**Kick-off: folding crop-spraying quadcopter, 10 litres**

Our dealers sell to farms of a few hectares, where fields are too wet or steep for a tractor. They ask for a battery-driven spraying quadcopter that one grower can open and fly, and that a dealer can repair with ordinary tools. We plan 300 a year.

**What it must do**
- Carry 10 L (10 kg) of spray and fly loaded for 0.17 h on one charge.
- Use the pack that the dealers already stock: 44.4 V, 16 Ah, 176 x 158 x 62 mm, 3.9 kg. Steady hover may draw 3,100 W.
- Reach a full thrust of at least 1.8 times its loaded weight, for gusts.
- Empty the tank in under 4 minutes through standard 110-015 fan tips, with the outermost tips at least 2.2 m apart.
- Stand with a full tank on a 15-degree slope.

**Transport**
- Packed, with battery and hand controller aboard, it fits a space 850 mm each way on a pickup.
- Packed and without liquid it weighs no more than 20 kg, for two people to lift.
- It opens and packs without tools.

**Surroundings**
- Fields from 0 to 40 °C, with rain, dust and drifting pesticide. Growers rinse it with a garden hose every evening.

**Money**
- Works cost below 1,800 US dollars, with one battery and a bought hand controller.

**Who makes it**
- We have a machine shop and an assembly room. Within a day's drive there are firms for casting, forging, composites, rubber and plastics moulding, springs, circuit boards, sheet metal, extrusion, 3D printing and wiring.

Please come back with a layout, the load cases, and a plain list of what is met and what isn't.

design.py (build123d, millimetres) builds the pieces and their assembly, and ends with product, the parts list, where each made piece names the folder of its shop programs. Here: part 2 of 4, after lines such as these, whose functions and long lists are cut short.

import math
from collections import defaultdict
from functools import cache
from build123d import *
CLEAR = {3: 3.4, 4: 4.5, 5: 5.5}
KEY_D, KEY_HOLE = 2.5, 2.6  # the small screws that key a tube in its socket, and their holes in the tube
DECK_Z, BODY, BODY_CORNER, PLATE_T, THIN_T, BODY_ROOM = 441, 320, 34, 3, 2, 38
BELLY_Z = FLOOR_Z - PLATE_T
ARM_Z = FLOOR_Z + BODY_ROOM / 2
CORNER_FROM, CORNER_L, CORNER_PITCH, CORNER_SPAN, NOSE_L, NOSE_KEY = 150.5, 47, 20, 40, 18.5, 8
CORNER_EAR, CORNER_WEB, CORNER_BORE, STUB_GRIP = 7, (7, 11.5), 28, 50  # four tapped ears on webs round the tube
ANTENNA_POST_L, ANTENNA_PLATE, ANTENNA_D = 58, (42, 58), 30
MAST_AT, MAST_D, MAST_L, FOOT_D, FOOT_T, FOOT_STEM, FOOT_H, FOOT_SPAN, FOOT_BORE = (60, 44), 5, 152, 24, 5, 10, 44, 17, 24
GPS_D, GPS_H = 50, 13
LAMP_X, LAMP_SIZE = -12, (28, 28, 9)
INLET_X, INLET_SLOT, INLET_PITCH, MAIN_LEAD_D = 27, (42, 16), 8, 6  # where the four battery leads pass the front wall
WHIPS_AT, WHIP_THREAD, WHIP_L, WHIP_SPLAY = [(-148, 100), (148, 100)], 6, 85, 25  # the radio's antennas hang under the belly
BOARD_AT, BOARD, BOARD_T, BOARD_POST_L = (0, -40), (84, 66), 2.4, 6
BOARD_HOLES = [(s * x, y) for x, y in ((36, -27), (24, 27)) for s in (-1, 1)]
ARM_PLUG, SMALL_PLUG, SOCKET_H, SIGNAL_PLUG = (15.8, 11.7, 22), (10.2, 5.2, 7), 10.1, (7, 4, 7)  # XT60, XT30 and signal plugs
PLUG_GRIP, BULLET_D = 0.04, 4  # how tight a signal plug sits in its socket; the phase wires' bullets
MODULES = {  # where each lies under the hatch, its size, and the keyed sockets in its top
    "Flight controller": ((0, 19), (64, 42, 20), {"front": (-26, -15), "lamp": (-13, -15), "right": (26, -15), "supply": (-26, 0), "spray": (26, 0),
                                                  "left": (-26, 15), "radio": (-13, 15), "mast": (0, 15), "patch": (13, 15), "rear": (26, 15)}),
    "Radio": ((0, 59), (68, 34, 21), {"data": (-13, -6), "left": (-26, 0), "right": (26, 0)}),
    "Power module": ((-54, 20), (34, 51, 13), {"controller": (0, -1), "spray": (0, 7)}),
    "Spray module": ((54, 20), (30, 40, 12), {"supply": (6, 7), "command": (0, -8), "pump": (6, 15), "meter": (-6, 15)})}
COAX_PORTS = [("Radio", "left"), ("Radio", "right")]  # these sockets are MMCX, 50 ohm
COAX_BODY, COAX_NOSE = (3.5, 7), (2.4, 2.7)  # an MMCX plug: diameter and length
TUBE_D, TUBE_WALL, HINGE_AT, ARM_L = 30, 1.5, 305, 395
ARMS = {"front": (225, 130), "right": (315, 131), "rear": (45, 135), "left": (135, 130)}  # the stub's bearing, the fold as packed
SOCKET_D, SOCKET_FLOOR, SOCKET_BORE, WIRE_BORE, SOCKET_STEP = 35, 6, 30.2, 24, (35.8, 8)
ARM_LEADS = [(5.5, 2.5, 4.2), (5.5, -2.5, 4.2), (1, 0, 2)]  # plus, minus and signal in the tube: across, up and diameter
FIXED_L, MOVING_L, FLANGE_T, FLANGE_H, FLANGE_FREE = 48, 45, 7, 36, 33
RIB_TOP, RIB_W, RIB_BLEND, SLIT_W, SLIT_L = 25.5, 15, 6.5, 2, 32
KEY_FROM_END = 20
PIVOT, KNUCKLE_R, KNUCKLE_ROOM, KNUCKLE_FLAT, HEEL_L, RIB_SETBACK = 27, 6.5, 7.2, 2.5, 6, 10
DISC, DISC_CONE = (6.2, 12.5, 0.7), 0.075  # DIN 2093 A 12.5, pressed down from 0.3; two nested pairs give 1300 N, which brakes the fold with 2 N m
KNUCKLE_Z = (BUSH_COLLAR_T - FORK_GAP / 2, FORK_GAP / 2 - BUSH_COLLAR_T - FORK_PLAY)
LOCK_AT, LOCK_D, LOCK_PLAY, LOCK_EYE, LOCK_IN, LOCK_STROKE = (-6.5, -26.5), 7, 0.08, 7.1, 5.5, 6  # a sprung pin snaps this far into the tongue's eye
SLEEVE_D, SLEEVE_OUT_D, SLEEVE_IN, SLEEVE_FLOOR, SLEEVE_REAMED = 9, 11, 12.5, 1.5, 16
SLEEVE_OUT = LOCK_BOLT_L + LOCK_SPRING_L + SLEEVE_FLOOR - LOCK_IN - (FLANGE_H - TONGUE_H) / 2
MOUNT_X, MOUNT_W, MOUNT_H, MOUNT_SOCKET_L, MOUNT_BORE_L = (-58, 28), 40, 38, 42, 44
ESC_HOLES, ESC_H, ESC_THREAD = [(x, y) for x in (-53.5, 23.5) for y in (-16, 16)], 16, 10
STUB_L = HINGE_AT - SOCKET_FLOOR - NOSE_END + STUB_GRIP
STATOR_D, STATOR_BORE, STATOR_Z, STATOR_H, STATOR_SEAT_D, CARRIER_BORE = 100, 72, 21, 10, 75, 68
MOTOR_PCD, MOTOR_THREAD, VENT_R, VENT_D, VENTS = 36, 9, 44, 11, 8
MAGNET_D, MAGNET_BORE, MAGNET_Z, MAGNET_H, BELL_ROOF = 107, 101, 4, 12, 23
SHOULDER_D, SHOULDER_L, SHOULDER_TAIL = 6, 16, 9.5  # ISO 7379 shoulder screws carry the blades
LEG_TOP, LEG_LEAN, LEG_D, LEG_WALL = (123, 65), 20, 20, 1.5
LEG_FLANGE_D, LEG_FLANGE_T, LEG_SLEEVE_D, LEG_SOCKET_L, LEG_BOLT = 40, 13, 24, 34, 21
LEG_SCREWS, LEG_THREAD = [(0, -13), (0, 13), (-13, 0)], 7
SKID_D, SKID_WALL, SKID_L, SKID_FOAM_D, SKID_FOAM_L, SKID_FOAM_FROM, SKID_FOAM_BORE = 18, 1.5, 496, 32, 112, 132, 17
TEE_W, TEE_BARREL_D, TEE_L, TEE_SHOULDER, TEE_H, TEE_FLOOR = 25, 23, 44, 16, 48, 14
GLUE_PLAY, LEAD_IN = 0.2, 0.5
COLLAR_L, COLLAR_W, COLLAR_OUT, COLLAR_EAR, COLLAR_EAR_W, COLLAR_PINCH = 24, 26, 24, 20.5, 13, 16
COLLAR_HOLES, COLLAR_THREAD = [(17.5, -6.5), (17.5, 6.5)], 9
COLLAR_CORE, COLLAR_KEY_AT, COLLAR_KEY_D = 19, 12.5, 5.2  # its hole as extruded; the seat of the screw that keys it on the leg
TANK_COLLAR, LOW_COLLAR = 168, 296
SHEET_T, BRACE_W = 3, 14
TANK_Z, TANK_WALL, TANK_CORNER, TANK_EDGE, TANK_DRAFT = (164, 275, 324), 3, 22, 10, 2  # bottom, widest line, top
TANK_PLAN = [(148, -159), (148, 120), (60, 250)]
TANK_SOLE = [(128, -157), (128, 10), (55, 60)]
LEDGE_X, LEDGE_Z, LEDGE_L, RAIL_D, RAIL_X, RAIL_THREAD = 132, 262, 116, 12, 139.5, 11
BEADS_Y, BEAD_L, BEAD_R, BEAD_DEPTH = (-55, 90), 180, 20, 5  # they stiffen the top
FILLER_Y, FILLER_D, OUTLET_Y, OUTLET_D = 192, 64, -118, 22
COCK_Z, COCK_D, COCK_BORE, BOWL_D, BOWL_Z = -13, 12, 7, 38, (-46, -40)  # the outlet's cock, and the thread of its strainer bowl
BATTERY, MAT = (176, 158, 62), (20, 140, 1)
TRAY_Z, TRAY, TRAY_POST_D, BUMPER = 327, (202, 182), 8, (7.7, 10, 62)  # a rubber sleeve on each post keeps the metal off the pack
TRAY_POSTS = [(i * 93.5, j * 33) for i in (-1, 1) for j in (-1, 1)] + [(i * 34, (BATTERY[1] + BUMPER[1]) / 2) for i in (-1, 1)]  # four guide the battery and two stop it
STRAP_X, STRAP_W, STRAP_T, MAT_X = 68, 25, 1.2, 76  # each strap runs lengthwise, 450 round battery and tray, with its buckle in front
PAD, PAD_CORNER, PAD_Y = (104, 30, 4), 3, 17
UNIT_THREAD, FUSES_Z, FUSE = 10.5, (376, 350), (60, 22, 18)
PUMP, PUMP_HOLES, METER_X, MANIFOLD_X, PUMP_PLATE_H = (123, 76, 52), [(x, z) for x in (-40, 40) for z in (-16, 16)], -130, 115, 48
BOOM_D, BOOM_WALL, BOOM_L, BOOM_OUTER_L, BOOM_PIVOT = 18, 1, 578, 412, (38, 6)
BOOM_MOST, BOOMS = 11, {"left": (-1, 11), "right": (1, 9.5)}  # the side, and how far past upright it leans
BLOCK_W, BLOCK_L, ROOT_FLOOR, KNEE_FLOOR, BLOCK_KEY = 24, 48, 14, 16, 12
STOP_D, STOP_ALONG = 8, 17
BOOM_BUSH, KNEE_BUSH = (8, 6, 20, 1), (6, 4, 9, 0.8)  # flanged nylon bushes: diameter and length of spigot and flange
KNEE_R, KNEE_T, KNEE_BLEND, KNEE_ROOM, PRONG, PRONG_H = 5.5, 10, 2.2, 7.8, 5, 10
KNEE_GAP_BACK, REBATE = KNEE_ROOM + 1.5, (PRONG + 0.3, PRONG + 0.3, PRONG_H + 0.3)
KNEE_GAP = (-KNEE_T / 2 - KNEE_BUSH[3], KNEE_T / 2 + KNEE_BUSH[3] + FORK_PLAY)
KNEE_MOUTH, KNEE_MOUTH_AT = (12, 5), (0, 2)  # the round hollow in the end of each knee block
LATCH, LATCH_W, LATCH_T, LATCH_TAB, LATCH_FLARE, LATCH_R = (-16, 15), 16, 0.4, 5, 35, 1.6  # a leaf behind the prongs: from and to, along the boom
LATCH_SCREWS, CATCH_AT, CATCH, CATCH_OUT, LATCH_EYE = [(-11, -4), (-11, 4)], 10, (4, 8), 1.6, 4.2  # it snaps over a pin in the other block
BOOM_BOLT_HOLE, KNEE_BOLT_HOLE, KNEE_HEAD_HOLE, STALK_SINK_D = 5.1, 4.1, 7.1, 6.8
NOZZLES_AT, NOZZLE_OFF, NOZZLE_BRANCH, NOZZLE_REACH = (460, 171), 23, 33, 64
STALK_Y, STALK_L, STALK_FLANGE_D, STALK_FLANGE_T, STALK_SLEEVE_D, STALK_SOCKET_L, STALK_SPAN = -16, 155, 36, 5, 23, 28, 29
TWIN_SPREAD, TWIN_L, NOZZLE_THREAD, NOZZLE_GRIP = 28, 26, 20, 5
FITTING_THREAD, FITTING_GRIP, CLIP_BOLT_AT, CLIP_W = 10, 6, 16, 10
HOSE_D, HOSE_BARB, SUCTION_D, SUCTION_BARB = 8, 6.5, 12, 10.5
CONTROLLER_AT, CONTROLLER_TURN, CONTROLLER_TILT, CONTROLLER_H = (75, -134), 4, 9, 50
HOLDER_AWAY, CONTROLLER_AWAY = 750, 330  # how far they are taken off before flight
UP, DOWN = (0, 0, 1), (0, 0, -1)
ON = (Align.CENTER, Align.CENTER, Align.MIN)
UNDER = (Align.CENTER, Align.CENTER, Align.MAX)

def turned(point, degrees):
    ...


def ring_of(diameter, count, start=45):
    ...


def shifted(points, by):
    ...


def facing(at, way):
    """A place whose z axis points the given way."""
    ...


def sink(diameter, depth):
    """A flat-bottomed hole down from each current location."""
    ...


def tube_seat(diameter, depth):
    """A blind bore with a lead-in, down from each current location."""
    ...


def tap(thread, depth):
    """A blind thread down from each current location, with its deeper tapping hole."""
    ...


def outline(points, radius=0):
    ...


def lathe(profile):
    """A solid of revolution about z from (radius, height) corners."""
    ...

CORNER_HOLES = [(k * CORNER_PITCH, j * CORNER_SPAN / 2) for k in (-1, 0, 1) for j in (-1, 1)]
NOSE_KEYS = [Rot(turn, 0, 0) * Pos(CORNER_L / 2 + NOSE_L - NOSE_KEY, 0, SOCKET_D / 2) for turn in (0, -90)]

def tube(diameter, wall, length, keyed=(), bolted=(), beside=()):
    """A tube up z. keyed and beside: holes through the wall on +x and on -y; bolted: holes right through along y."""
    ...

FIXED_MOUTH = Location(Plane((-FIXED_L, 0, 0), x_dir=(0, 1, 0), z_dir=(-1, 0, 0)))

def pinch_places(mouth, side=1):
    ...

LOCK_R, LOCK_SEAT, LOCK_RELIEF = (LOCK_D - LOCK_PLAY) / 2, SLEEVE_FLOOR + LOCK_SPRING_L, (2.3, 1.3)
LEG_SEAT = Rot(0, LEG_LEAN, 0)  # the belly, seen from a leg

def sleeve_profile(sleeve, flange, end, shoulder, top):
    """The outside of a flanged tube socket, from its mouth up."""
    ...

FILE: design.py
def make_leg_socket():
    """The leg's axis is z, x points outward; the slanted face through the origin seats on the belly."""
    end = -LEG_FLANGE_T - LEG_SOCKET_L
    with BuildPart() as socket:
        add(lathe([(0, end), *sleeve_profile(LEG_SLEEVE_D, LEG_FLANGE_D, end, -LEG_FLANGE_T, LEG_FLANGE_T), (0, LEG_FLANGE_T)]))
        with Locations(facing((0, 0, end), DOWN)):
            tube_seat(LEG_D + GLUE_PLAY, LEG_SOCKET_L)
        split(bisect_by=Plane(LEG_SEAT), keep=Keep.BOTTOM)
        with Locations(*[LEG_SEAT * Pos(x, y) for x, y in LEG_SCREWS]):
            tap(4, LEG_THREAD)
        with Locations(facing((0, 0, -LEG_FLANGE_T - LEG_BOLT), (0, 1, 0))):
            Hole(CLEAR[3] / 2)
    return socket.part


def make_skid_tee():
    """The skid's axis is y, the leg's z."""
    with BuildPart() as tee:
        with BuildSketch(Plane.XZ):
            Circle(TEE_W / 2)
            Rectangle(TEE_W, TEE_SHOULDER, align=(Align.CENTER, Align.MIN))
        extrude(amount=TEE_W / 2, both=True)
        Cylinder(TEE_BARREL_D / 2, TEE_L, rotation=(90, 0, 0))
        with Locations((0, 0, TEE_SHOULDER)):
            Cylinder(LEG_SLEEVE_D / 2, TEE_H - TEE_SHOULDER, align=ON)
        with Locations((0, 0, TEE_H)):
            tube_seat(LEG_D + GLUE_PLAY, TEE_H - TEE_FLOOR)
        with Locations(*[facing((0, s * TEE_L / 2, 0), (0, s, 0)) for s in (-1, 1)]):
            tube_seat(SKID_D + GLUE_PLAY, TEE_L)
        with Locations(Plane.YZ, facing((0, 0, TEE_FLOOR + LEG_BOLT), (0, 1, 0))):
            Hole(CLEAR[3] / 2)
    return tee.part


def collar_blank():
    """A length of the collar's hollow extrusion."""
    with BuildPart() as blank:
        with BuildSketch() as plan:
            Circle(COLLAR_W / 2)
            Rectangle(COLLAR_OUT, COLLAR_W, align=(Align.MIN, Align.CENTER))
            Rectangle(COLLAR_EAR, COLLAR_EAR_W, align=(Align.MAX, Align.CENTER))
            fillet([v for v in plan.vertices() if -COLLAR_EAR + 1 < v.X < -1], 1)
            fillet(plan.vertices().group_by(Axis.X)[-1], 1.5)
            Circle(COLLAR_CORE / 2, mode=Mode.SUBTRACT)
        extrude(amount=COLLAR_L / 2, both=True)
    return blank.part


COLLAR_KEY = facing((COLLAR_KEY_AT, 0, 0), (1, 0, 0))


def make_leg_collar():
    """A slit clamp on a leg (axis z) with tapped faces for a plate on either side; a key screw sets its height and its direction."""
    with BuildPart() as collar:
        add(collar_blank())
        with Locations(*[facing((0, 0, s * COLLAR_L / 2), (0, 0, s)) for s in (-1, 1)]):
            tube_seat(LEG_D + GLUE_PLAY, COLLAR_L)
        with Locations(COLLAR_KEY):
            sink(KEY_D, COLLAR_KEY_AT)
            Cylinder(COLLAR_KEY_D / 2, COLLAR_OUT, align=ON, mode=Mode.SUBTRACT)
        Box(COLLAR_EAR, SLIT_W, COLLAR_L, align=(Align.MAX, Align.CENTER, Align.CENTER), mode=Mode.SUBTRACT)
        with Locations(facing((-COLLAR_PINCH, COLLAR_EAR_W / 2, 0), (0, 1, 0))):
            sink(CLEAR[4], COLLAR_EAR_W / 2)
            sink(4, COLLAR_EAR_W)
        with Locations(*[facing((x, s * COLLAR_W / 2, z), (0, s, 0)) for x, z in COLLAR_HOLES for s in (-1, 1)]):
            tap(4, COLLAR_THREAD)
    return collar.part


def on_leg(x, z, collar):
    """Where a point beside a right-hand collar lies in the product, as (x, z)."""
    dx, dz = turned((x, z - collar), LEG_LEAN)
    return (LEG_TOP[0] + dx, BELLY_Z + dz)


def round_plate(holes):
    """A plate whose outline runs round its holes, each (x, y, diameter, radius of the metal round it)."""
    with BuildSketch(mode=Mode.PRIVATE) as rims:
        for x, y, _, rim in holes:
            with Locations((x, y)):
                Circle(rim)
    with BuildPart() as plate:
        with BuildSketch():
            make_hull(rims.edges())
            for x, y, diameter, _ in holes:
                with Locations((x, y)):
                    Circle(diameter / 2, mode=Mode.SUBTRACT)
        extrude(amount=SHEET_T)
    return plate.part


RAIL_AT = tuple(a + b for a, b in zip(turned((RAIL_X - LEG_TOP[0], LEDGE_Z - RAIL_D / 2 - BELLY_Z), -LEG_LEAN), (0, TANK_COLLAR)))
STOPS_AT = shifted([turned((side * (BLOCK_W + STOP_D) / 2, STOP_ALONG), lean - LEG_LEAN) for side, lean in ((-1, BOOM_MOST), (1, -90))], BOOM_PIVOT)


def make_tank_bracket():
    return round_plate([*[(x, z, CLEAR[4], 6) for x, z in COLLAR_HOLES], (*RAIL_AT, CLEAR[5], RAIL_D / 2)])


def make_boom_cheek():
    return round_plate([*[(x, z, CLEAR[4], 6) for x, z in COLLAR_HOLES], (*BOOM_PIVOT, 5.2, 11), *[(x, z, CLEAR[4], 6) for x, z in STOPS_AT]])


PUMP_Z = on_leg(*COLLAR_HOLES[0], LOW_COLLAR)[1]
PUMP_PLATE_ENDS = [(s * on_leg(x, z, LOW_COLLAR)[0], on_leg(x, z, LOW_COLLAR)[1] - PUMP_Z) for s in (-1, 1) for x, z in COLLAR_HOLES]
PUMP_PLATE_FIXINGS = [*PUMP_HOLES, *[(x + s * 14, 0) for x in (METER_X, MANIFOLD_X) for s in (-1, 1)]]


def make_pump_plate():
    end, high = PUMP_PLATE_ENDS[2][0] + 10, PUMP_PLATE_H / 2
    half = [(PUMP[0] / 2, -high), (end, -10), (end - 8, high - 2), (PUMP[0] / 2, high)]
    with BuildPart() as plate:
        extrude(outline([*half, *[(-x, y) for x, y in half[::-1]]], 5), SHEET_T)
        with Locations(*PUMP_PLATE_ENDS, *PUMP_PLATE_FIXINGS):
            Hole(CLEAR[4] / 2)
    return plate.part


def make_cross_brace():
    """Ties the front legs together, as the pump plate does the rear ones."""
    (end, low), (_, high) = PUMP_PLATE_ENDS[2:]
    middle, rim = (low + high) / 2, 6
    half = [(end - 36, middle - BRACE_W / 2), (end - 10, low - rim), (end + rim, low - rim), (end + rim, high + rim), (end - 10, high + rim), (end - 36, middle + BRACE_W / 2)]
    with BuildPart() as brace:
        extrude(outline([*half, *[(-x, y) for x, y in half[::-1]]], 5), SHEET_T)
        with Locations(*PUMP_PLATE_ENDS):
            Hole(CLEAR[4] / 2)
    return brace.part


# ---------------------------------------------------------------- tank and tray


def tank_body(inset):
    """The tank's plain body, in the product's coordinates, less that much all round."""
    bottom, widest, top = TANK_Z
    rise = widest - bottom

    def plan(z, corner):
        """The lower part's outline at that height; each side moves in by as much as its slope asks."""
        rings = [[Vector(x, y) for x, y in [*half, *[(-x, y) for x, y in half[::-1]]]] for half in (TANK_SOLE, TANK_PLAN)]
        ring = [a + (b - a) * min((z - bottom) / rise, 1) for a, b in zip(*rings)]
        sides = []
        for k in range(len(ring)):
            along = (ring[k] - ring[k - 1]).normalized()
            out = Vector(along.Y, -along.X)
            slope = (rings[1][k] + rings[1][k - 1] - rings[0][k] - rings[0][k - 1]).dot(out) / 2 / rise
            sides.append((out, ring[k].dot(out) - inset * (math.hypot(1, slope) if z < widest else 1)))
        points = []
        for (a, p), (b, q) in zip(sides, sides[1:] + sides[:1]):
            across = a.X * b.Y - a.Y * b.X
            points.append(((p * b.Y - q * a.Y) / across, (a.X * q - b.X * p) / across))
        return Pos(0, 0, z) * outline(points, corner)

    with BuildPart() as body:
        knee = widest + inset / 2
        waist = plan(knee, TANK_CORNER - inset)
        loft([plan(bottom + inset, TANK_CORNER - inset), waist], ruled=True)
        extrude(waist, top - inset - knee, dir=UP, taper=TANK_DRAFT)
        fillet(body.edges().group_by(Axis.Z)[0] + body.edges().group_by(Axis.Z)[-1], TANK_EDGE - inset)
    return body.part


def tank_shape(inset):
    """The tank's outside less that much all round: ledges for the rails, grooves for the legs."""
    with BuildPart() as ledge:
        with BuildSketch(Plane.XY.offset(LEDGE_Z + inset)), Locations((LEDGE_X - inset, 0)):
            RectangleRounded(50, LEDGE_L + 2 * inset, 8 + inset, align=(Align.MIN, Align.CENTER))
        extrude(amount=-100, taper=-TANK_DRAFT)
        fillet(ledge.edges().group_by(Axis.Z)[-1], 4 + inset)
    with BuildPart() as bead:
        with BuildSketch():
            SlotCenterToCenter(BEAD_L, 2 * (BEAD_R + inset))
            split(bisect_by=Plane.XZ)
        revolve(axis=Axis.X)
    with BuildPart() as shape:
        add(tank_body(inset))
        with Locations(*[Pos(0, y, TANK_Z[2] + BEAD_R - BEAD_DEPTH) for y in BEADS_Y]):
            add(bead.part, mode=Mode.SUBTRACT)
        with PolarLocations(0, 2):
            add(ledge.part, mode=Mode.SUBTRACT)
        with Locations(*[Rot(0, 0, turn) * Pos(LEG_TOP[0], j * LEG_TOP[1], BELLY_Z) * Rot(0, -LEG_LEAN, 0) for turn in (0, 180) for j in (-1, 1)]):
            sink(LEG_D + 2 + 2 * inset, TANK_COLLAR)
    return shape.part


def make_tank():
    with BuildPart() as tank:
        add(tank_shape(0))
        add(tank_shape(TANK_WALL), mode=Mode.SUBTRACT)
        with Locations((0, FILLER_Y, TANK_Z[2])):
            sink(FILLER_D, 2 * TANK_WALL)
        with Locations(facing((0, OUTLET_Y, TANK_Z[0]), DOWN)):
            sink(OUTLET_D, 2 * TANK_WALL)
    return tank.part


def make_battery_tray():
    with BuildPart() as tray:
        with BuildSketch():
            RectangleRounded(*TRAY, 10)
            with GridLocations(2 * STRAP_X, BATTERY[1] + STRAP_T, 2, 2):
                SlotOverall(STRAP_W + 5, 4, mode=Mode.SUBTRACT)
            with GridLocations(22, 106, 6, 2):
                SlotOverall(38, 12, rotation=90, mode=Mode.SUBTRACT)
            with Locations(*TRAY_POSTS):
                Circle(CLEAR[4] / 2, mode=Mode.SUBTRACT)
        extrude(amount=SHEET_T)
    return tray.part


def pad(length, width, thick):
    with BuildPart() as strip:
        with BuildSketch():
            RectangleRounded(length, width, PAD_CORNER)
        extrude(amount=thick)
    return strip.part


def make_tank_pad():
    return pad(*PAD)


def make_battery_mat():
    return pad(*MAT)


# ---------------------------------------------------------------- booms and stalks


def make_boom_root():
    """The pivot is the y axis, the boom's axis z."""
    with BuildPart() as root:
        with BuildSketch(Plane.XZ):
            Circle(BLOCK_W / 2)
            Rectangle(BLOCK_W, BLOCK_L, align=(Align.CENTER, Align.MIN))
        extrude(amount=BLOCK_W / 2, both=True)
        with Locations((0, 0, BLOCK_L)):
            tube_seat(BOOM_D + GLUE_PLAY, BLOCK_L - ROOT_FLOOR)
        with Locations(Plane.XZ):
            Hole(BOOM_BUSH[0] / 2)
        with Locations(facing((0, BLOCK_W / 2, BLOCK_L - BLOCK_KEY), (0, 1, 0))):
            sink(KEY_D, BLOCK_W / 2)
    return root.part


LATCH_SEAT = Location(Plane((0, BLOCK_W / 2, 0), x_dir=UP, z_dir=(0, 1, 0)))  # the face of a knee block that lies away from the knuckle


def knee_sketch():
    """A knee block from the side, with the knuckle on its corner."""
    with BuildSketch() as sketch:
        Rectangle(BLOCK_W, BLOCK_L, align=(Align.CENTER, Align.MAX))
        with Locations((-BLOCK_W / 2, 0)):
            Circle(KNEE_R)
        fillet([v for v in sketch.vertices() if (Vector(v) - Vector(-BLOCK_W / 2, 0)).length < KNEE_R + 0.1 and v.X > -BLOCK_W / 2 - 0.1 and v.Y < 0.1], KNEE_BLEND)
    return sketch.sketch


def knee_holes(pivot):
    with Locations(facing((0, 0, -BLOCK_L), DOWN)):
        tube_seat(BOOM_D + GLUE_PLAY, BLOCK_L - KNEE_FLOOR)
    with Locations(KNEE_MOUTH_AT):
        sink(*KNEE_MOUTH)
    with Locations(facing((0, -BLOCK_W / 2, 0), (1, 0, 0))):
        Hole(pivot / 2)
    with Locations(facing((0, BLOCK_W / 2, BLOCK_KEY - BLOCK_L), (0, 1, 0))):
        sink(KEY_D, BLOCK_W / 2)


def make_knee_tongue():
    """On the inner tube (axis z, end face z = 0); its two prongs steady the other block when the boom is straight."""
    with BuildPart() as knee:
        extrude(Plane.YZ * knee_sketch(), BLOCK_W / 2, both=True)
        with Locations(*[facing((s * BLOCK_W / 2, -BLOCK_W / 2, 0), (s, 0, 0)) for s in (-1, 1)]):
            sink(2 * KNEE_ROOM, (BLOCK_W - KNEE_T) / 2)
        with Locations((0, (BLOCK_W - PRONG) / 2)), GridLocations(BLOCK_W - PRONG, 0, 2, 1):
            Box(PRONG, PRONG, PRONG_H, align=ON)
        fillet(knee.edges().filter_by(Axis.X).group_by(Axis.Z)[-1], 2.4)
        knee_holes(KNEE_BUSH[0])
        with Locations(*[LATCH_SEAT * Pos(x, y) for x, y in LATCH_SCREWS]):
            tap(3, COLLAR_THREAD)
    return knee.part


def make_knee_fork():
    """The bolt's head runs in one cheek and presses the tongue against the other, so its nut sets the friction."""
    with BuildPart() as knee:
        extrude(Plane.YZ * knee_sketch(), BLOCK_W / 2, both=True)
        with BuildSketch(Plane.XY.offset(-KNEE_ROOM)), Locations((sum(KNEE_GAP) / 2, -BLOCK_W / 2)):
            RectangleRounded(KNEE_GAP[1] - KNEE_GAP[0], 2 * KNEE_GAP_BACK, KNEE_BLEND)
        extrude(amount=BLOCK_W, mode=Mode.SUBTRACT)
        for side in (-1, 1):  # rebates for the prongs
            with BuildSketch(Plane.YZ.offset(side * BLOCK_W / 2)), Locations((BLOCK_W / 2, 0)):
                RectangleRounded(2 * REBATE[1], 2 * REBATE[2], KNEE_BLEND)
            extrude(amount=-side * REBATE[0], mode=Mode.SUBTRACT)
        with Locations(facing((BLOCK_W / 2, -BLOCK_W / 2, 0), (1, 0, 0))):
            sink(KNEE_HEAD_HOLE, BLOCK_W / 2)
        knee_holes(KNEE_BOLT_HOLE)
        with Locations(LATCH_SEAT * Pos(-CATCH_AT, 0)):
            sink(CATCH[0], CATCH[1] - CATCH_OUT)
            sink(CATCH[0] - 0.2, CATCH[1] - CATCH_OUT + 1)
    return knee.part


LATCH_HOLES = [*[(x, y, CLEAR[3]) for x, y in LATCH_SCREWS], (CATCH_AT, 0, LATCH_EYE)]


def make_knee_latch():
    """A leaf along x that holds the knee straight; a thumb lifts its flared end off the pin with 8 N."""
    centre = (LATCH[1], LATCH_T + LATCH_R)
    inner, outer = ([shifted([turned((0, -r), turn)], centre)[0] for turn in (0, LATCH_FLARE / 2, LATCH_FLARE)] for r in (LATCH_R, LATCH_R + LATCH_T))
    tips = shifted([inner[2], outer[2]], turned((LATCH_TAB, 0), LATCH_FLARE))
    with BuildPart() as latch:
        with BuildSketch(Plane.XZ):
            with BuildLine():
                Polyline(inner[0], (LATCH[0], LATCH_T), (LATCH[0], 0), outer[0])
                ThreePointArc(*outer)
                Polyline(outer[2], *tips[::-1], inner[2])
                ThreePointArc(*inner)
            make_face()
        extrude(amount=LATCH_W / 2, both=True)
        fillet([edge for edge in latch.edges() if abs(edge.length - LATCH_T) < 0.01], 2)
        for x, y, diameter in LATCH_HOLES:
            with Locations((x, y)):
                Hole(diameter / 2)
    return latch.part


STALK_PLATE = [(MOUNT_X[0], -20), (0, -50), (MOUNT_X[1] + 3, -20), (MOUNT_X[1] + 3, 20), (0, 50), (MOUNT_X[0], 20)]
STALK_SCREWS = [(0, STALK_Y + s * STALK_SPAN / 2) for s in (-1, 1)]


def make_stalk_plate():
    with BuildPart() as plate:
        extrude(outline(STALK_PLATE, 2), SHEET_T)
        with Locations(*ESC_HOLES):
            Hole(CLEAR[3] / 2)
        with Locations(*[(x, y, SHEET_T) for x, y in STALK_SCREWS]):
            CounterSinkHole(CLEAR[3] / 2, STALK_SINK_D / 2, counter_sink_angle=90)
    return plate.part


def make_stalk_socket():
    end, sleeve = -STALK_SOCKET_L, STALK_SLEEVE_D / 2
    with BuildPart() as socket:
        add(lathe([(0, end), *sleeve_profile(STALK_SLEEVE_D, STALK_FLANGE_D, end, -STALK_FLANGE_T, 0), (0, 0)]))
        with Locations(facing((0, 0, end), DOWN)):
            tube_seat(BOOM_D + GLUE_PLAY, STALK_SOCKET_L - STALK_FLANGE_T)
        with GridLocations(0, STALK_SPAN, 1, 2):
            Hole(3 / 2)
        with Locations(facing((sleeve, 0, BLOCK_KEY - STALK_SOCKET_L), (1, 0, 0))):
            sink(KEY_D, sleeve)
    return socket.part


def make_distribution_board():
    with BuildPart() as board:
        with BuildSketch():
            RectangleRounded(*BOARD, 3)
            with Locations(*BOARD_HOLES):
                Circle(3.2 / 2, mode=Mode.SUBTRACT)
        extrude(amount=BOARD_T)
    return board.part


# ---------------------------------------------------------------- standard parts


def hex_socket(across, depth):
    with BuildSketch() as sketch:
        RegularPolygon(across / 2, 6, major_radius=False)
    return Solid.extrude(sketch.sketch.face(), (0, 0, -depth))


@cache
def make_screw(standard, d, length):
    shank = [(0, -length), (0.385 * d, -length), (d / 2, 0.12 * d - length)]
    if standard == "ISO4762":
        r, top, key = {3: 2.75, 4: 3.5, 5: 4.25}[d], d, {3: 2.5, 4: 3, 5: 4}[d]
        head = [(d / 2, 0), (r, 0), (r, 0.9 * d), (0.9 * r, d)]
    elif standard == "ISO7380":
        r, top, key = 0.95 * d, 0.55 * d, {2.5: 1.5, 3: 2, 4: 2.5, 5: 3}[d]
        head = [(d / 2, 0), (r, 0), (r, 0.15 * top), (0.8 * r, 0.6 * top), (0.45 * r, top)]
    else:
        top, key = 0, 2
        head = [(d / 2, -0.62 * d), (1.12 * d, 0)]
    with BuildPart() as screw:
        add(lathe([*shank, *head, (0, top)]))
        add(Pos(0, 0, top) * hex_socket(key, 0.4 * d), mode=Mode.SUBTRACT)
    return screw.part


@cache
def make_lock_nut(d):
    across, body, high = {3: (5.5, 2.4, 4), 4: (7, 3.2, 5), 5: (8, 4.7, 6.2)}[d]
    with BuildPart() as nut:
        with BuildSketch():
            RegularPolygon(across / 2, 6, major_radius=False)
        extrude(amount=body)
        with Locations((0, 0, body)):
            Cone(0.47 * across, 0.4 * across, high - body, align=ON)
        Hole(d / 2)
    return nut.part


def make_ring(bore, diameter, high):
    """Washers, bearing rings and air filters."""
    return tube(diameter, (diameter - bore) / 2, high)


def make_disc_spring():
    """As it is fitted, with its bore up."""
    bore, diameter, thick = DISC
    return lathe([(bore / 2, DISC_CONE), (diameter / 2, 0), (diameter / 2, thick), (bore / 2, thick + DISC_CONE)])


def make_flanged_bush(bore, diameter, length, flange, thick):
    """Its spigot, a little oversize, is pressed down into a hole at z = 0; the flange's rim is a lead-in."""
    r = diameter / 2 + 0.02
    return lathe([(bore / 2, -length), (r - 0.3, -length), (r, 0.3 - length), (r, 0), (flange / 2, 0), (flange / 2, thick - 0.4), (flange / 2 - 0.6, thick), (bore / 2, thick)])


def make_dowel(diameter, length):
    with BuildPart() as dowel:
        Cylinder(diameter / 2, length, align=ON)
        chamfer(dowel.edges().filter_by(GeomType.CIRCLE), 0.1 * diameter)
    return dowel.part


def make_shoulder_screw():
    r, end = (SHOULDER_D - 0.03) / 2, -SHOULDER_L - SHOULDER_TAIL
    with BuildPart() as screw:
        add(lathe([(0, end), (1.9, end), (2.5, end + 0.6), (2.5, -SHOULDER_L), (r, -SHOULDER_L), (r, 0), (5, 0), (5, 4), (4.5, 4.5), (0, 4.5)]))
        add(Pos(0, 0, 4.5) * hex_socket(3, 2.4), mode=Mode.SUBTRACT)
    return screw.part


def make_stator():
    """36 wound teeth on a laminated ring."""
    with BuildPart() as stator:
        with BuildSketch():
            Circle(STATOR_D / 2)
            Circle(STATOR_BORE / 2, mode=Mode.SUBTRACT)
            with PolarLocations(STATOR_D / 2, 36, start_angle=5):
                Rectangle(20, 2, mode=Mode.SUBTRACT)
        extrude(amount=STATOR_H)
        with Locations((0, 0, STATOR_H / 2)), PolarLocations(44, 36):
            Box(7.5, 4.8, STATOR_H + 6)
    return stator.part


def make_magnet_ring():
    """42 magnets in a steel ring."""
    with BuildPart() as ring:
        with BuildSketch():
            Circle(MAGNET_D / 2)
            Circle(MAGNET_BORE / 2, mode=Mode.SUBTRACT)
            with PolarLocations(MAGNET_BORE / 2, 42):
                Rectangle(3.2, 1.2, mode=Mode.SUBTRACT)
        extrude(amount=MAGNET_H)
    return ring.part


def case(length, width, high, radius=3):
    """A unit's plain case, standing on z = 0."""
    with BuildPart(mode=Mode.PRIVATE) as box:
        Box(length, width, high, align=ON)
        fillet(box.edges().filter_by(Axis.Z), radius)
        chamfer(box.edges().group_by(Axis.Z)[-1], 0.8)
    return box.part


PHASE_SOCKETS = [(-VENT_R + 11, 0), (-VENT_R + 3, 9), (-VENT_R + 3, -9)]


def make_speed_controller():
    """Hangs under z = 0, with its cooling fins down; its supply and signal leads are potted in, and end in plugs in the body."""
    with BuildPart() as unit:
        with Locations((sum(MOUNT_X) / 2, 0, -ESC_H)):
            add(case(MOUNT_X[1] - MOUNT_X[0], MOUNT_W + 2, ESC_H, 5))
            with GridLocations(0, 5, 1, 7):
                Box(60, 2.6, 8, mode=Mode.SUBTRACT)
        with Locations(*ESC_HOLES):
            Hole(CLEAR[3] / 2)
        with Locations(*PHASE_SOCKETS):
            sink(BULLET_D, 7)
    return unit.part


def make_signal_plug(grip=PLUG_GRIP):
    """Its lead leaves at z = 0; the rib is its key."""
    with BuildPart(mode=Mode.PRIVATE) as plug:
        Box(SIGNAL_PLUG[0] + grip, *SIGNAL_PLUG[1:], align=UNDER)
        with Locations((0, SIGNAL_PLUG[1] / 2)):
            Box(1.5, 1.2, SIGNAL_PLUG[2], align=UNDER)
    return plug.part


def make_coax_plug(grip=PLUG_GRIP):
    """A straight MMCX plug; its lead leaves at z = 0."""
    (body, length), (nose, reach) = COAX_BODY, COAX_NOSE
    r, end = (nose + grip) / 2, -length - reach
    return lathe([(0, end), (r - 0.3, end), (r, end + 0.3), (r, -length), (body / 2, -length), (body / 2, 0), (0, 0)])


def signal_plug(name, socket):
    """Where the lead leaves the plug in that socket, seen from the module."""
    _, size, sockets = MODULES[name]
    return Pos(*sockets[socket], size[2] + 2.5)


def module(name):
    _, size, sockets = MODULES[name]
    with BuildPart() as unit:
        add(case(*size))
        for socket in sockets:
            with Locations(signal_plug(name, socket)):
                add(make_coax_plug(0) if (name, socket) in COAX_PORTS else make_signal_plug(0), mode=Mode.SUBTRACT)
    return unit.part


def make_arm_plug():
    """An XT60 plug along z; its shroud goes over the nose of the board's socket."""
    wide, high, length = ARM_PLUG
    with BuildPart() as plug:
        add(case(wide, high, length, 1))
        Box(14, SOCKET_H, 14, mode=Mode.SUBTRACT)
    return plug.part


def make_phase_plug():
    """A bullet in its sleeve, which stands in the speed controller's top at z = 0; its four sprung leaves are drawn as the socket closes them."""
    r, length = BULLET_D / 2, 7
    with BuildPart() as plug:
        add(lathe([(r - 0.4, -length), (r - 0.2, -length), (r, 0.5 - length), (r, 0), (2.75, 0), (2.75, length), (0, length), (0, 0), (r - 0.4, 0)]))
        with PolarLocations(0, 2, angular_range=180):
            Box(2 * BULLET_D, 0.6, length, align=UNDER, mode=Mode.SUBTRACT)
    return plug.part


def make_whip():
    """A rod antenna that hangs from its stud, splayed toward +x; z = 0 is the belly."""
    with BuildPart() as whip:
        add(lathe([(0, -14), (4, -14), (5, -12), (5, 0), (WHIP_THREAD / 2, 0), (WHIP_THREAD / 2, 8), (0, 8)]))
        with Locations(Pos(0, 0, -11) * Rot(0, 180 - WHIP_SPLAY, 0)):
            Cone(3.6, 2.6, WHIP_L, align=ON)
    return whip.part


def make_thin_nut(d, across, high):
    with BuildPart() as nut:
        with BuildSketch():
            RegularPolygon(across / 2, 6, major_radius=False)
        extrude(amount=high)
        Hole(d / 2)
    return nut.part


def make_status_lamp():
    with BuildPart() as lamp:
        add(case(*LAMP_SIZE))
        with Locations((0, 0, LAMP_SIZE[2])):
            Cone(6, 4.5, 1.5, align=ON)
    return lamp.part


def make_gps_antenna():
    r = GPS_D / 2
    with BuildPart() as puck:
        add(lathe([(0, 0), (r - 4, 0), (r, 3), (r, 6), (r - 2, 9), (r - 7, 11.5), (r - 7.5, 11), (r - 8, 11.8), (8, GPS_H), (0, GPS_H)]))
    return puck.part

def make_mast_cup():
    return lathe([(MAST_D / 2 + 0.05, -10), (4.5, -10), (4.5, 0), (13, 1), (13, 3), (0, 3), (0, 0), (MAST_D / 2 + 0.05, 0)])


def make_patch_antenna():
    return lathe([(0, 0), (ANTENNA_D / 2, 0), (ANTENNA_D / 2, 2.5), (ANTENNA_D / 2 - 1.5, 4), (0, 4)])


def make_tube_plug(diameter, bore, head):
    ribs = [corner for z in (-12, -8, -4) for corner in ((bore / 2 - 0.6, z), (bore / 2 + 0.3, z + 2), (bore / 2 - 0.6, z + 2.5))]
    return lathe([(0, -12), *ribs, (bore / 2 - 0.6, 0), (diameter / 2, 0), (diameter / 2, head - 1), (diameter / 2 - 1, head), (0, head)])


def make_grommet(hole, bore, length, squeeze=0.25):
    """A flanged rubber bush, a little oversize, that is pushed down into a hole at z = 0."""
    r, lead = hole / 2 + squeeze, squeeze + 0.3
    return lathe([(bore / 2, -length), (r - lead, -length), (r, lead - length), (r, 0), (r + 1, 0), (r + 1, 1.2), (bore / 2 + 0.6, 1.2), (bore / 2, 0.6)])


def make_plate_grommet(hole, leads):
    """Split, so that it closes round its leads, each (x, y, diameter); it snaps into a body plate whose top is z = 0."""
    r = hole / 2
    with BuildPart() as grommet:
        add(lathe([(0, -PLATE_T - 1.5), (r - 0.3, -PLATE_T - 1.5), (r + 0.7, -PLATE_T), (r, -PLATE_T), (r, 0), (r + 1.3, 0), (r + 0.8, 1.2), (0, 1.2)]))
        lead_holes(leads)
    return grommet.part


def lead_holes(leads):
    for x, y, diameter in leads:
        with Locations((x, y)):
            Hole(diameter / 2)


PUMP_LEADS, GPS_LEADS, LAMP_LEADS = [(x, y, 2) for x, y in ring_of(5, 4)], [(1.5, 0, 2.5), (-1.8, 0, 1.5)], [(0, 0, 2.5)]
MAIN_LEADS = [(k * INLET_PITCH, 0, MAIN_LEAD_D) for k in (-1.5, -0.5, 0.5, 1.5)]


def make_inlet_grommet():
    """Split along its four leads; it snaps into the front wall, whose outer face is z = 0."""
    with BuildPart() as grommet:
        for z, thick, lip in ((0, 1.5, 1.5), (-THIN_T, THIN_T, 0), (-THIN_T - 1.5, 1.5, 0.7)):
            with BuildSketch(Plane.XY.offset(z)):
                SlotOverall(INLET_SLOT[0] + 2 * lip, INLET_SLOT[1] + 2 * lip)
            extrude(amount=thick)
        lead_holes(MAIN_LEADS)
    return grommet.part


def make_stub_seal():
    """Split; it closes round an arm's leads, and keeps what enters at the hinge out of the body."""
    with BuildPart() as seal:
        add(make_grommet(CORNER_BORE, 2, 5, 0.9))
        Cylinder(3, 1.2, align=ON)
        Cylinder(3, 5, align=UNDER)
        lead_holes([(-across, up, diameter) for across, up, diameter in ARM_LEADS])
    return seal.part


def make_hose_clip(barb_d):
    """A thin band whose ear is crimped shut over a hose on its barb; the hose's wall under it is left out."""
    def loop(grow):
        return Circle(barb_d / 2 + grow, mode=Mode.PRIVATE) + Rectangle(barb_d / 2 + 3 + grow, 2 + 2 * grow, align=(Align.MIN, Align.CENTER), mode=Mode.PRIVATE)

    band = loop(0.5) - loop(0)
    with BuildPart() as clip:
        extrude(band, 2.5, both=True)
    return clip.part


def make_hose_tie(pipe):
    """Round a tube (axis z) and the hose that lies against it on +x."""
    def loop(grow):
        with BuildSketch(mode=Mode.PRIVATE) as sketch:
            apart = (pipe + HOSE_D) / 2
            slant = math.degrees(math.acos((pipe - HOSE_D) / 2 / apart))
            big, small = turned((pipe / 2 + grow, 0), slant), shifted([turned((HOSE_D / 2 + grow, 0), slant)], (apart, 0))[0]
            with BuildLine():
                ThreePointArc(big, (-pipe / 2 - grow, 0), (big[0], -big[1]))
                ThreePointArc(small, (apart + HOSE_D / 2 + grow, 0), (small[0], -small[1]))
                Line(big, small)
                Line((big[0], -big[1]), (small[0], -small[1]))
            make_face()
        return sketch.sketch

    with BuildPart() as tie:
        extrude(loop(1) - loop(0), 1.5, both=True)
    return tie.part


def make_main_fuse():
    return case(*FUSE, 5)


def make_battery():
    with BuildPart() as pack:
        Box(*BATTERY, align=ON)
        fillet(pack.edges(), 4)
        with Locations((-44, -BATTERY[1] / 2, BATTERY[2] - 8)):  # the balance socket
            Box(16, 8, 4, mode=Mode.SUBTRACT)
    return pack.part


def make_strap():
    """A loop of webbing round the battery and the tray; z = 0 is the tray's underside."""
    high = SHEET_T + MAT[2] + BATTERY[2]
    with BuildPart() as strap:
        with BuildSketch(Plane.YZ), Locations((0, high / 2)):
            RectangleRounded(BATTERY[1] + 2 * STRAP_T, high + 2 * STRAP_T, 2 + STRAP_T)
            RectangleRounded(BATTERY[1], high, 2, mode=Mode.SUBTRACT)
        extrude(amount=STRAP_W / 2, both=True)
        with Locations((0, -BATTERY[1] / 2 - STRAP_T, high / 2)):  # the buckle and the tail that is turned back through it
            Box(STRAP_W + 5, 2, 10, align=(Align.CENTER, Align.MAX, Align.MIN))
            Box(STRAP_W, STRAP_T, high / 2 - 8, align=(Align.CENTER, Align.MAX, Align.MAX))
    return strap.part


MAIN_PLUG_L = 62
MINUS_SLIM = 1  # plus has 7 mm AS150 connectors, minus 6 mm XT150 with this much less radius: neither mates with the other


def make_bullet_plug(slim=0):
    """The aircraft's half of a single-pole connector, hanging from its lead at the origin."""
    sleeve = [(4.5, 0), (6, -8), (6, -22), (7.5, -24), (7.5, -36), (5.5, -36), (5.5, -28)]
    return lathe([(0, 0), *[(r - slim, z) for r, z in sleeve], (0, -28)])


def make_bullet_socket(slim=0):
    """The battery's half, mated with it; its live contact lies deep in the sleeve."""
    sleeve = [(5.5, -28), (5.5, -36), (7, -36), (7, -52), (4.5, -MAIN_PLUG_L)]
    return lathe([(0, -28), *[(r - slim, z) for r, z in sleeve], (0, -MAIN_PLUG_L)])


def make_filler_neck():
    r = FILLER_D / 2
    return lathe([(r - 3, -TANK_WALL), (r - 0.2, -TANK_WALL), (r - 0.2, 0), (r + 9, 0), (r + 9, 3), (r + 2, 3), (r + 2, 20), (r - 3, 20)])


def make_filler_cap():
    """Screws on the neck; the hole in its crown is the vent."""
    r = FILLER_D / 2
    with BuildPart() as cap:
        add(lathe([(r + 2, 6), (r + 6, 6), (r + 6, 22), (r + 4, 24), (8, 24), (7, 27), (1, 27), (1, 20), (r + 2, 20)]))
        with Locations((0, 0, 7)), PolarLocations(r + 6, 12):
            Cylinder(2, 14, align=ON)
    return cap.part


def barb(diameter, bore, length):
    return lathe([(bore / 2, 0), (diameter / 2, 0), (diameter / 2, length - 6), (diameter / 2 + 0.6, length - 6), (diameter / 2 - 0.5, length), (bore / 2, length)])


def port(at, way):
    """The root of a hose barb; x points away from the unit's foot."""
    return Location(Plane(at, x_dir=UP, z_dir=way))


OUTLET_PORT, COCK = port((-21, 0, -33), (-1, 0, 0)), facing((0, 0, COCK_Z), (1, 0, 0))
PUMP_PORTS = [port((14 - PUMP[0] / 2, side * 12, PUMP[2] / 2), (-1, 0, 0)) for side in (-1, 1)]  # inlet, outlet
METER_PORTS = [port((0, side * 12, 14), (0, side, 0)) for side in (1, -1)]
MANIFOLD_PORTS = [port((x, side * 12, 14), (0, side, 0)) for x, side in ((-7, -1), (7, -1), (-12, 1), (0, 1), (12, 1))]


def make_tank_outlet():
    """Under z = 0: the body of the cock, then the head of the strainer."""
    r, bore, (mouth, seat) = OUTLET_D / 2, COCK_BORE / 2, BOWL_Z
    with BuildPart() as outlet:
        add(lathe([(BOWL_D / 2, mouth), (21, mouth), (21, -25), (13, -22), (13, -4), (20, -4), (20, 0), (r - 0.2, 0), (r - 0.2, TANK_WALL), (r - 3, TANK_WALL),
                   (bore, -3), (bore, -24), (16, -28), (16, seat), (BOWL_D / 2, seat)]))
        with Locations(OUTLET_PORT * Pos(0, 0, -2)):
            add(barb(SUCTION_BARB, 7, 18))
            Cylinder(3.5, 8, mode=Mode.SUBTRACT)
        with Locations(COCK):
            Cylinder(COCK_D / 2 + 0.03, 27, mode=Mode.SUBTRACT)
    return outlet.part


def make_cock():
    """Along x, and open as drawn, with its wings along the flow; a quarter turn shuts the tank off."""
    with BuildPart() as cock:
        with Locations(facing((-14.5, 0, 0), (1, 0, 0))):
            add(lathe([(0, 0), (7.5, 0), (7.5, 1.4), (COCK_D / 2, 1.4), (COCK_D / 2, 27.6), (7.5, 27.6), (7.5, 29), (4, 29), (4, 38), (0, 38)]))
        with Locations((28, 0, 0)):
            Box(10, 4, 22)
        Hole(COCK_BORE / 2)
    return cock.part


def make_strainer_bowl():
    return lathe([(0, -66), (14, -66), (BOWL_D / 2, -60), (BOWL_D / 2, BOWL_Z[1]), (16, BOWL_Z[1]), (16, -59), (0, -63)])


def make_pump():
    """Seats on z = 0; the diaphragm head and its two ports lie toward -x, the motor toward +x."""
    length, wide, high = PUMP
    with BuildPart() as pump:
        add(case(length - 28, wide, UNIT_THREAD + 1.5))
        with Locations((30 - length / 2, 0, 0)):
            add(case(32, 50, high, 6))
        with Locations(facing((46 - length / 2, 0, high / 2 + 1), (1, 0, 0))):
            Cylinder(22, length - 46, align=ON)
        for at, diameter in zip(PUMP_PORTS, (SUCTION_BARB, HOSE_BARB)):
            with Locations(at):
                add(barb(diameter, diameter - 3, 14))
        with Locations(*[facing((x, y, 0), DOWN) for x, y in PUMP_HOLES]):
            sink(4, UNIT_THREAD)
    return pump.part


def inline_unit(ports):
    """A small plastic body with two tapped holes in its foot and a barb at each port."""
    with BuildPart() as unit:
        add(case(38, 24, 24))
        with Locations(*ports):
            add(barb(HOSE_BARB, 4.2, 12))
        with Locations(*[facing((s * 14, 0, 0), DOWN) for s in (-1, 1)]):
            sink(4, UNIT_THREAD)
    return unit.part


def make_flow_meter():
    return inline_unit(METER_PORTS)


def make_manifold():
    return inline_unit(MANIFOLD_PORTS)


def clip_ears(at):
    """The ears of a slit tube clip, on +x of that place."""
    with Locations(at * Pos(CLIP_BOLT_AT - 1, 0)):
        Box(10, CLIP_W, 10)
    with Locations(at):
        Box(2 * CLIP_BOLT_AT, 1.5, 18, align=(Align.MIN, Align.CENTER, Align.CENTER), mode=Mode.SUBTRACT)
    with Locations(clip_bolt(at)):
        sink(CLEAR[3], CLIP_W)


def clip_bolt(at):
    return at * facing((CLIP_BOLT_AT, CLIP_W / 2, 0), (0, 1, 0))


NOZZLE_CLIP, TWIN_CLIP = Rot(0, 0, 180), Pos(0, 0, 10)
NOZZLE_PORTS = [Pos(NOZZLE_OFF, 0) * Rot(turn, 0, 0) * Pos(0, 0, NOZZLE_BRANCH) for turn in (0, 180)]


def make_nozzle_body():
    """Clips on a boom (axis z) and sprays along x, with its hose branch beside the tube and its anti-drip valve below."""
    with BuildPart() as body:
        Cylinder(BOOM_D / 2 + 3.5, 18)
        with Locations((6, 0, 0)):
            Box(16, 30, 14)
        with Locations((NOZZLE_OFF, 0, 0)):
            Cylinder(7, 2 * NOZZLE_BRANCH)
        with Locations(facing((10, 0, 0), (1, 0, 0))):
            Cylinder(NOZZLE_THREAD / 2, NOZZLE_REACH - 10, align=ON)
        with Locations(facing((33, 0, 0), (0.6, 0, -0.8))):
            Cylinder(8, 25, align=ON)
            with Locations((0, 0, 25)):
                Cylinder(12, 16, align=ON)
        clip_ears(NOZZLE_CLIP)
        Hole(BOOM_D / 2)
        with Locations(*NOZZLE_PORTS):
            sink(FITTING_THREAD, FITTING_GRIP + 2)
            sink(6, NOZZLE_BRANCH)
        with Locations(facing((NOZZLE_REACH, 0, 0), (1, 0, 0))):
            sink(6, NOZZLE_REACH - NOZZLE_OFF)
    return body.part


NOZZLE_OUTLET = facing((NOZZLE_REACH, 0, 0), (1, 0, 0))
TWIN_OUTLETS = [Pos(0, 0, -30) * Rot(180 + s * TWIN_SPREAD, 0, 0) * Pos(0, 0, TWIN_L + 12) for s in (-1, 1)]
TWIN_INLET = Pos(-21.5, 0, -4)


def make_twin_nozzle():
    """Takes the stalk's end at z = 0 and forks into two outlets."""
    with BuildPart() as body:
        add(lathe([(0, -38), (10, -38), (15, -30), (15, -8), (12.5, -4), (12.5, 16), (BOOM_D / 2, 16), (BOOM_D / 2, 0), (0, 0)]))
        clip_ears(TWIN_CLIP)
        with Locations(*TWIN_OUTLETS):
            Cylinder(NOZZLE_THREAD / 2, TWIN_L + 8, align=UNDER)
        with Locations((-14, 0, -18)):
            Box(14, 10, 12)
        with Locations(TWIN_INLET):
            Cylinder(7, 20, align=UNDER)
            sink(FITTING_THREAD, FITTING_GRIP + 2)
            sink(6, 17)
        with Locations(facing((0, 0, -18), (1, 0, 0))):
            sink(5, 21)
        with Locations(*TWIN_OUTLETS):
            sink(5, TWIN_L + 13)
        with Locations((0, 0, -12)):
            sink(8, 20)
    return body.part


def make_nozzle_cap():
    """A winged screw cap with its fan tip; z = 0 is the end of the outlet."""
    r = NOZZLE_THREAD / 2
    with BuildPart() as cap:
        add(lathe([(r, -NOZZLE_GRIP), (13.5, -NOZZLE_GRIP), (13.5, 10), (12, 11), (12, 17), (6.5, 18), (6.5, 22), (0.6, 22), (0.6, 18), (3, 16), (3, 0), (r, 0)]))
        with Locations((0, 0, 2)), GridLocations(0, 29, 1, 2):
            Box(3, 7, 14, align=ON)
    return cap.part


def make_push_fitting():
    with BuildPart() as fitting:
        add(lathe([(2.5, -FITTING_GRIP), (FITTING_THREAD / 2, -FITTING_GRIP), (FITTING_THREAD / 2, 0), (6.6, 0), (6.6, 9), (5, 9), (5, 3), (2.5, 3)]))
        with BuildSketch():
            RegularPolygon(7, 6, major_radius=False)
            Circle(5, mode=Mode.SUBTRACT)
        extrude(amount=4.5)
    return fitting.part


def make_fitting_collar():
    return lathe([(4, 3), (5, 3), (5, 10), (6.5, 10), (6.5, 12.5), (4, 12.5)])


def make_blind_plug():
    return lathe([(0, -FITTING_GRIP), (FITTING_THREAD / 2, -FITTING_GRIP), (FITTING_THREAD / 2, 0), (7, 0), (7, 4), (0, 4)])


# The hand controller is a bought unit; z = 0 is its face, y points away from the pilot
STICKS, BUTTONS = [(-41, 38), (41, 38)], [(-22, -22), (22, -22)]
CLAMP_BOARD, RECEIVER = Pos(14, 58, 13) * Rot(66, 0, 0), (76, 30, 12)
TIES = [CLAMP_BOARD * Pos(x, 117, -2) for x in (-27, 27)]


def controller_outline(grow):
    with BuildSketch() as sketch:
        Polygon((-84, -86), (84, -86), (88, 20), (76, 86), (-76, 86), (-88, 20), align=None)
        fillet([v for v in sketch.vertices() if abs(v.Y) > 80], 34)
        fillet([v for v in sketch.vertices() if abs(v.Y - 20) < 0.1], 150)
    return sketch.sketch.scale(1 + grow / 86) if grow else sketch.sketch


def make_controller():
    with BuildPart() as unit:
        loft([Pos(0, 0, z) * controller_outline(grow) for z, grow in ((-30, -10), (-22, -2), (-14, 0), (-6, -1), (-2, -4), (0, -9))], ruled=True)
        deck = Plane(Rot(-CONTROLLER_TILT, 0, 0) * Pos(0, 0, -CONTROLLER_H))
        with Locations(deck.location * Pos(-14, 22, 4)):  # the battery's back, on four feet
            add(case(104, 100, 30, 12))
        with Locations(*[deck.location * Pos(x, y, 0) for x, y in ((-50, -12), (2, -16), (-58, 50), (32, 62))]):
            Cylinder(4, 5, align=ON)
        with Locations(*STICKS):
            sink(54, 6)
        with Locations(*BUTTONS):
            sink(20, 3)
        with Locations(*[(x, -76, 0) for x in (-13, 0, 5, 10, 15)]):  # lamps
            sink(2, 4)
        with Locations(Pos(*BUTTONS[1]) * Rot(0, 0, 35) * Pos(13, 0)):  # the lever of the switch round the right button
            Box(5, 3, 5)
        with Locations((0, 30, 0)):  # the stem of the tablet clamp
            Box(9, 66, 10)
        with Locations((4, 63, 0)):
            Box(18, 12, 30)
        with Locations(CLAMP_BOARD * Pos(0, 57, -5)):
            Box(78, 114, 10)
            with GridLocations(0, 108, 1, 2):
                Box(78, 6, 16, align=ON)
            with GridLocations(74, 0, 2, 1):
                Box(4, 22, 12, align=ON)
        with Locations(*[at * Pos(0, -9.6) for at in TIES]):
            Box(4, 1.2, 30, mode=Mode.SUBTRACT)
        for at, way in (((-44, 78, -6), (-0.08, 0.22, 1)), ((44, 80, -6), (0.8, 0.16, 1))):  # antennas
            with BuildSketch(Plane(at, z_dir=way, x_dir=Vector(0, 1, 0).cross(Vector(way)))):
                SlotOverall(15, 8)
            extrude(amount=120)
    return unit.part


def make_gimbal():
    return lathe([(0, -6), (27, -6), (27, 0.5), (24, 0.5), (23, -2), (19, -2), (18, 1), (16, 1), (15, -2), (11, -2), (10, 2), (7, 2), (6, 0), (2.5, 0), (2.5, -4), (0, -4)])


def make_stick():
    return lathe([(0, -4), (2.5, -4), (2.5, 8), (4, 9), (4, 15), (3.2, 15.5), (4, 16), (4.4, 24), (0, 24)])


def make_button():
    return lathe([(0, -3), (10, -3), (10, 1), (8.5, 1.5), (7.5, 0.6), (7, 1.8), (0, 2)])


def make_tablet_pad():
    return case(68, 100, 1.5, 2)


def make_video_receiver():
    return case(*RECEIVER, 5)


def make_cable_tie():
    """Round the receiver and the tablet clamp's upper jaw."""
    with BuildPart() as tie:
        with BuildSketch(Plane.YZ):
            RectangleRounded(20, RECEIVER[1] + 2, 1.3)
            RectangleRounded(18, RECEIVER[1], 0.3, mode=Mode.SUBTRACT)
        extrude(amount=1.5, both=True)
    return tie.part


# ---------------------------------------------------------------- assembly

PLACES, BODIES, JOINS = defaultdict(list), defaultdict(list), []
JOINTS, STOPS, DRIVES, SPRINGS, BENDS, CABLES = [], [], [], [], [], []


def point(place):
    return [round(v, 3) for v in place.position]


def heading(place, way=UP):
    return [round(v, 5) for v in (place * Pos(*way)).position - place.position]


class Bench:
    """Something that is built up in order: it places the copies, and keeps the steps that do so."""

    def __init__(self, name, frame=Location(), body="frame"):
        self.name, self.frame, self.body, self.steps = name, frame, body, []

    def place(self, piece, at, body=None):
        PLACES[piece].append(self.frame * at)
        name = f"{piece}-{len(PLACES[piece])}"
        BODIES[body or self.body].append(name)
        return name

    def step(self, names, way, travel, **words):
        self.steps.append({"put": names, "from": heading(self.frame, way), "travel": travel, **words})

    def put(self, piece, at=Location(), way=UP, travel=60, body=None):
        name = self.place(piece, at, body)
        self.step([name], way, travel)
        return name

    def each(self, piece, places, travel=60, body=None, sense=1):
        """Copies that go in along their own axes, such as screws and nuts."""
        ways, names = defaultdict(list), []
        for at in places:
            names.append(self.place(piece, at, body))
            ways[tuple(heading(at, (0, 0, sense)))].append(names[-1])
        for way, batch in ways.items():
            self.step(batch, way, travel)
        return names

    def press(self, piece, places, into, travel=15, join="press"):
        names = self.each(piece, places, travel)
        JOINS.extend([name, into, join] for name in names)
        return names

    def bolt(self, screw, nut, places, grip, body=None):
        """Through bolts with their lock nuts."""
        return self.each(screw, places, body=body), self.each(nut, [at * Pos(0, 0, -grip) * Rot(180, 0, 0) for at in places], 15, body)

    def tie(self, piece, at, *around, join="tie"):
        """A band that is closed where it sits."""
        name = self.place(piece, at)
        self.steps.append({"put": [name], "in_place": "tied"})
        JOINS.extend([name, other, join] for other in around)

    def fit(self, other, way=UP, travel=80):
        self.steps.append({"group": other.name, "steps": other.steps})
        self.step([f"@{other.name}"], way, travel)


def above(points, z):
    return [Pos(x, y, z) for x, y in points]


def below(points, z):
    return [Pos(x, y, z) * Rot(180, 0, 0) for x, y in points]


def hinge(name, on, moves, at, way=UP, **words):
    JOINTS.append({"name": name, "type": "hinge", "on": on, "moves": moves, "at": point(at), "axis": heading(at, way), **words})


def stub_frame(arm):
    return Rot(0, 0, ARMS[arm][0]) * Pos(HINGE_AT, 0, ARM_Z)


def arm_frame(arm):
    return stub_frame(arm) * Pos(0, PIVOT) * Rot(0, 0, ARMS[arm][1]) * Pos(0, -PIVOT)


def motor_frame(arm):
    return arm_frame(arm) * Pos(ARM_L, 0)


def leg_frame(side, end):
    """z up the leg from the belly, x outward."""
    return Pos(side * LEG_TOP[0], end * LEG_TOP[1], BELLY_Z) * Rot(0, 0, 90 - 90 * side) * Rot(0, -LEG_LEAN, 0)


def boom_frame(boom):
    side, lean = BOOMS[boom]
    x, z = on_leg(*BOOM_PIVOT, LOW_COLLAR)
    return Pos(side * x, -LEG_TOP[1], z) * Rot(0, -side * lean, 0)


ALONG_X = Location(Plane((0, 0, 0), x_dir=UP, z_dir=(1, 0, 0)))  # a tube along x, with its key holes on top
ARMS_OPEN = {f"{arm} fold": -fold for arm, (_, fold) in ARMS.items()}
HOLDERS_OFF = {f"{arm} holder": HOLDER_AWAY for arm in ARMS}
KEY, PINCH = "Key screw, thread lock", "Pinch screw, thread lock"
SILL_SCREW, CORNER_SCREW = "Sill screw, thread lock", "Corner screw, thread lock"
PLATE_SCREW, GEAR_SCREW, LONG_SCREW = "Plate screw, thread lock", "Gear screw, thread lock", "Long gear screw, thread lock"


def opened(arm):
    """Each motor is parked before the next hinge, so the arms are opened in turn."""
    return dict(list(ARMS_OPEN.items())[:list(ARMS).index(arm)])


def build_lock(arm):
    name, low = f"{arm} lock", Pos(0, 0, -SLEEVE_OUT)
    lock = Bench(name, stub_frame(arm) * Pos(*LOCK_AT, -FLANGE_H / 2))
    sleeve = lock.put("Lock sleeve")
    spring = lock.put("Lock spring", low * Pos(0, 0, SLEEVE_FLOOR), UP, 30)
    pin = lock.put("Lock pin", low, UP, 40, name)
    knob = lock.put("Lock knob", low, DOWN, 10, name)
    SPRINGS.append({"copy": spring, "from": ["frame", point(lock.frame * low * Pos(0, 0, SLEEVE_FLOOR))], "to": [name, point(lock.frame * low * Pos(0, 0, LOCK_SEAT))]})
    JOINTS.append({"name": name, "type": "slide", "on": "frame", "moves": name, "at": point(lock.frame), "axis": DOWN, "range": [0, LOCK_STROKE], "after": opened(arm)})
    STOPS.extend([{"joint": name, "at": 0, "between": [knob, sleeve]}, {"joint": name, "at": LOCK_STROKE, "between": [pin, sleeve]}])
    return lock, sleeve


def fit_stub(drone, arm):
    colour = "Red" if arm in ("front", "right") else "Black"
    stub, corner = Bench(f"{arm} stub", stub_frame(arm)), Pos(CORNER_FROM + CORNER_L / 2 - HINGE_AT, 0)
    half = stub.put(f"{colour} fixed hinge")
    bushes = stub.press("Hinge bush", [*below([(0, PIVOT)], KNUCKLE_Z[0]), *above([(0, PIVOT)], KNUCKLE_Z[1])], half, 20)
    lock, sleeve = build_lock(arm)
    stub.fit(lock, DOWN, 25)
    stub.press("Hinge grommet", [facing((-SOCKET_FLOOR, 0, 0), (-1, 0, 0))], half, 50)
    pipe = stub.put("Stub tube", Pos(-SOCKET_FLOOR - STUB_L, 0) * ALONG_X, (-1, 0, 0))
    stub.each(KEY, [Pos(KEY_FROM_END - FIXED_L, 0, SOCKET_D / 2)], 15)
    stub.each(PINCH, pinch_places(FIXED_MOUTH, -1), 20)
    socket = Bench(f"{arm} corner", stub.frame * corner)
    block = socket.put("Corner block")
    cover = socket.put("Corner cover", Plane.YZ.offset(CORNER_L / 2).location, (1, 0, 0), 25)
    stub.fit(socket, (-1, 0, 0))
    stub.each(KEY, [corner * at for at in NOSE_KEYS], 12)
    stub.press("Stub seal", [corner * Location(Plane((-CORNER_L / 2, 0, 0), x_dir=(0, -1, 0), z_dir=(-1, 0, 0)))], block, 10)
    drone.fit(stub)
    drone.each(CORNER_SCREW, [socket.frame * at for at in below(CORNER_HOLES, BELLY_Z - ARM_Z)], 15)
    JOINS.extend([[sleeve, half, "press"], [half, pipe, "clamp"], [pipe, block, "glue"], [cover, block, "glue"]])
    return half, bushes[0]
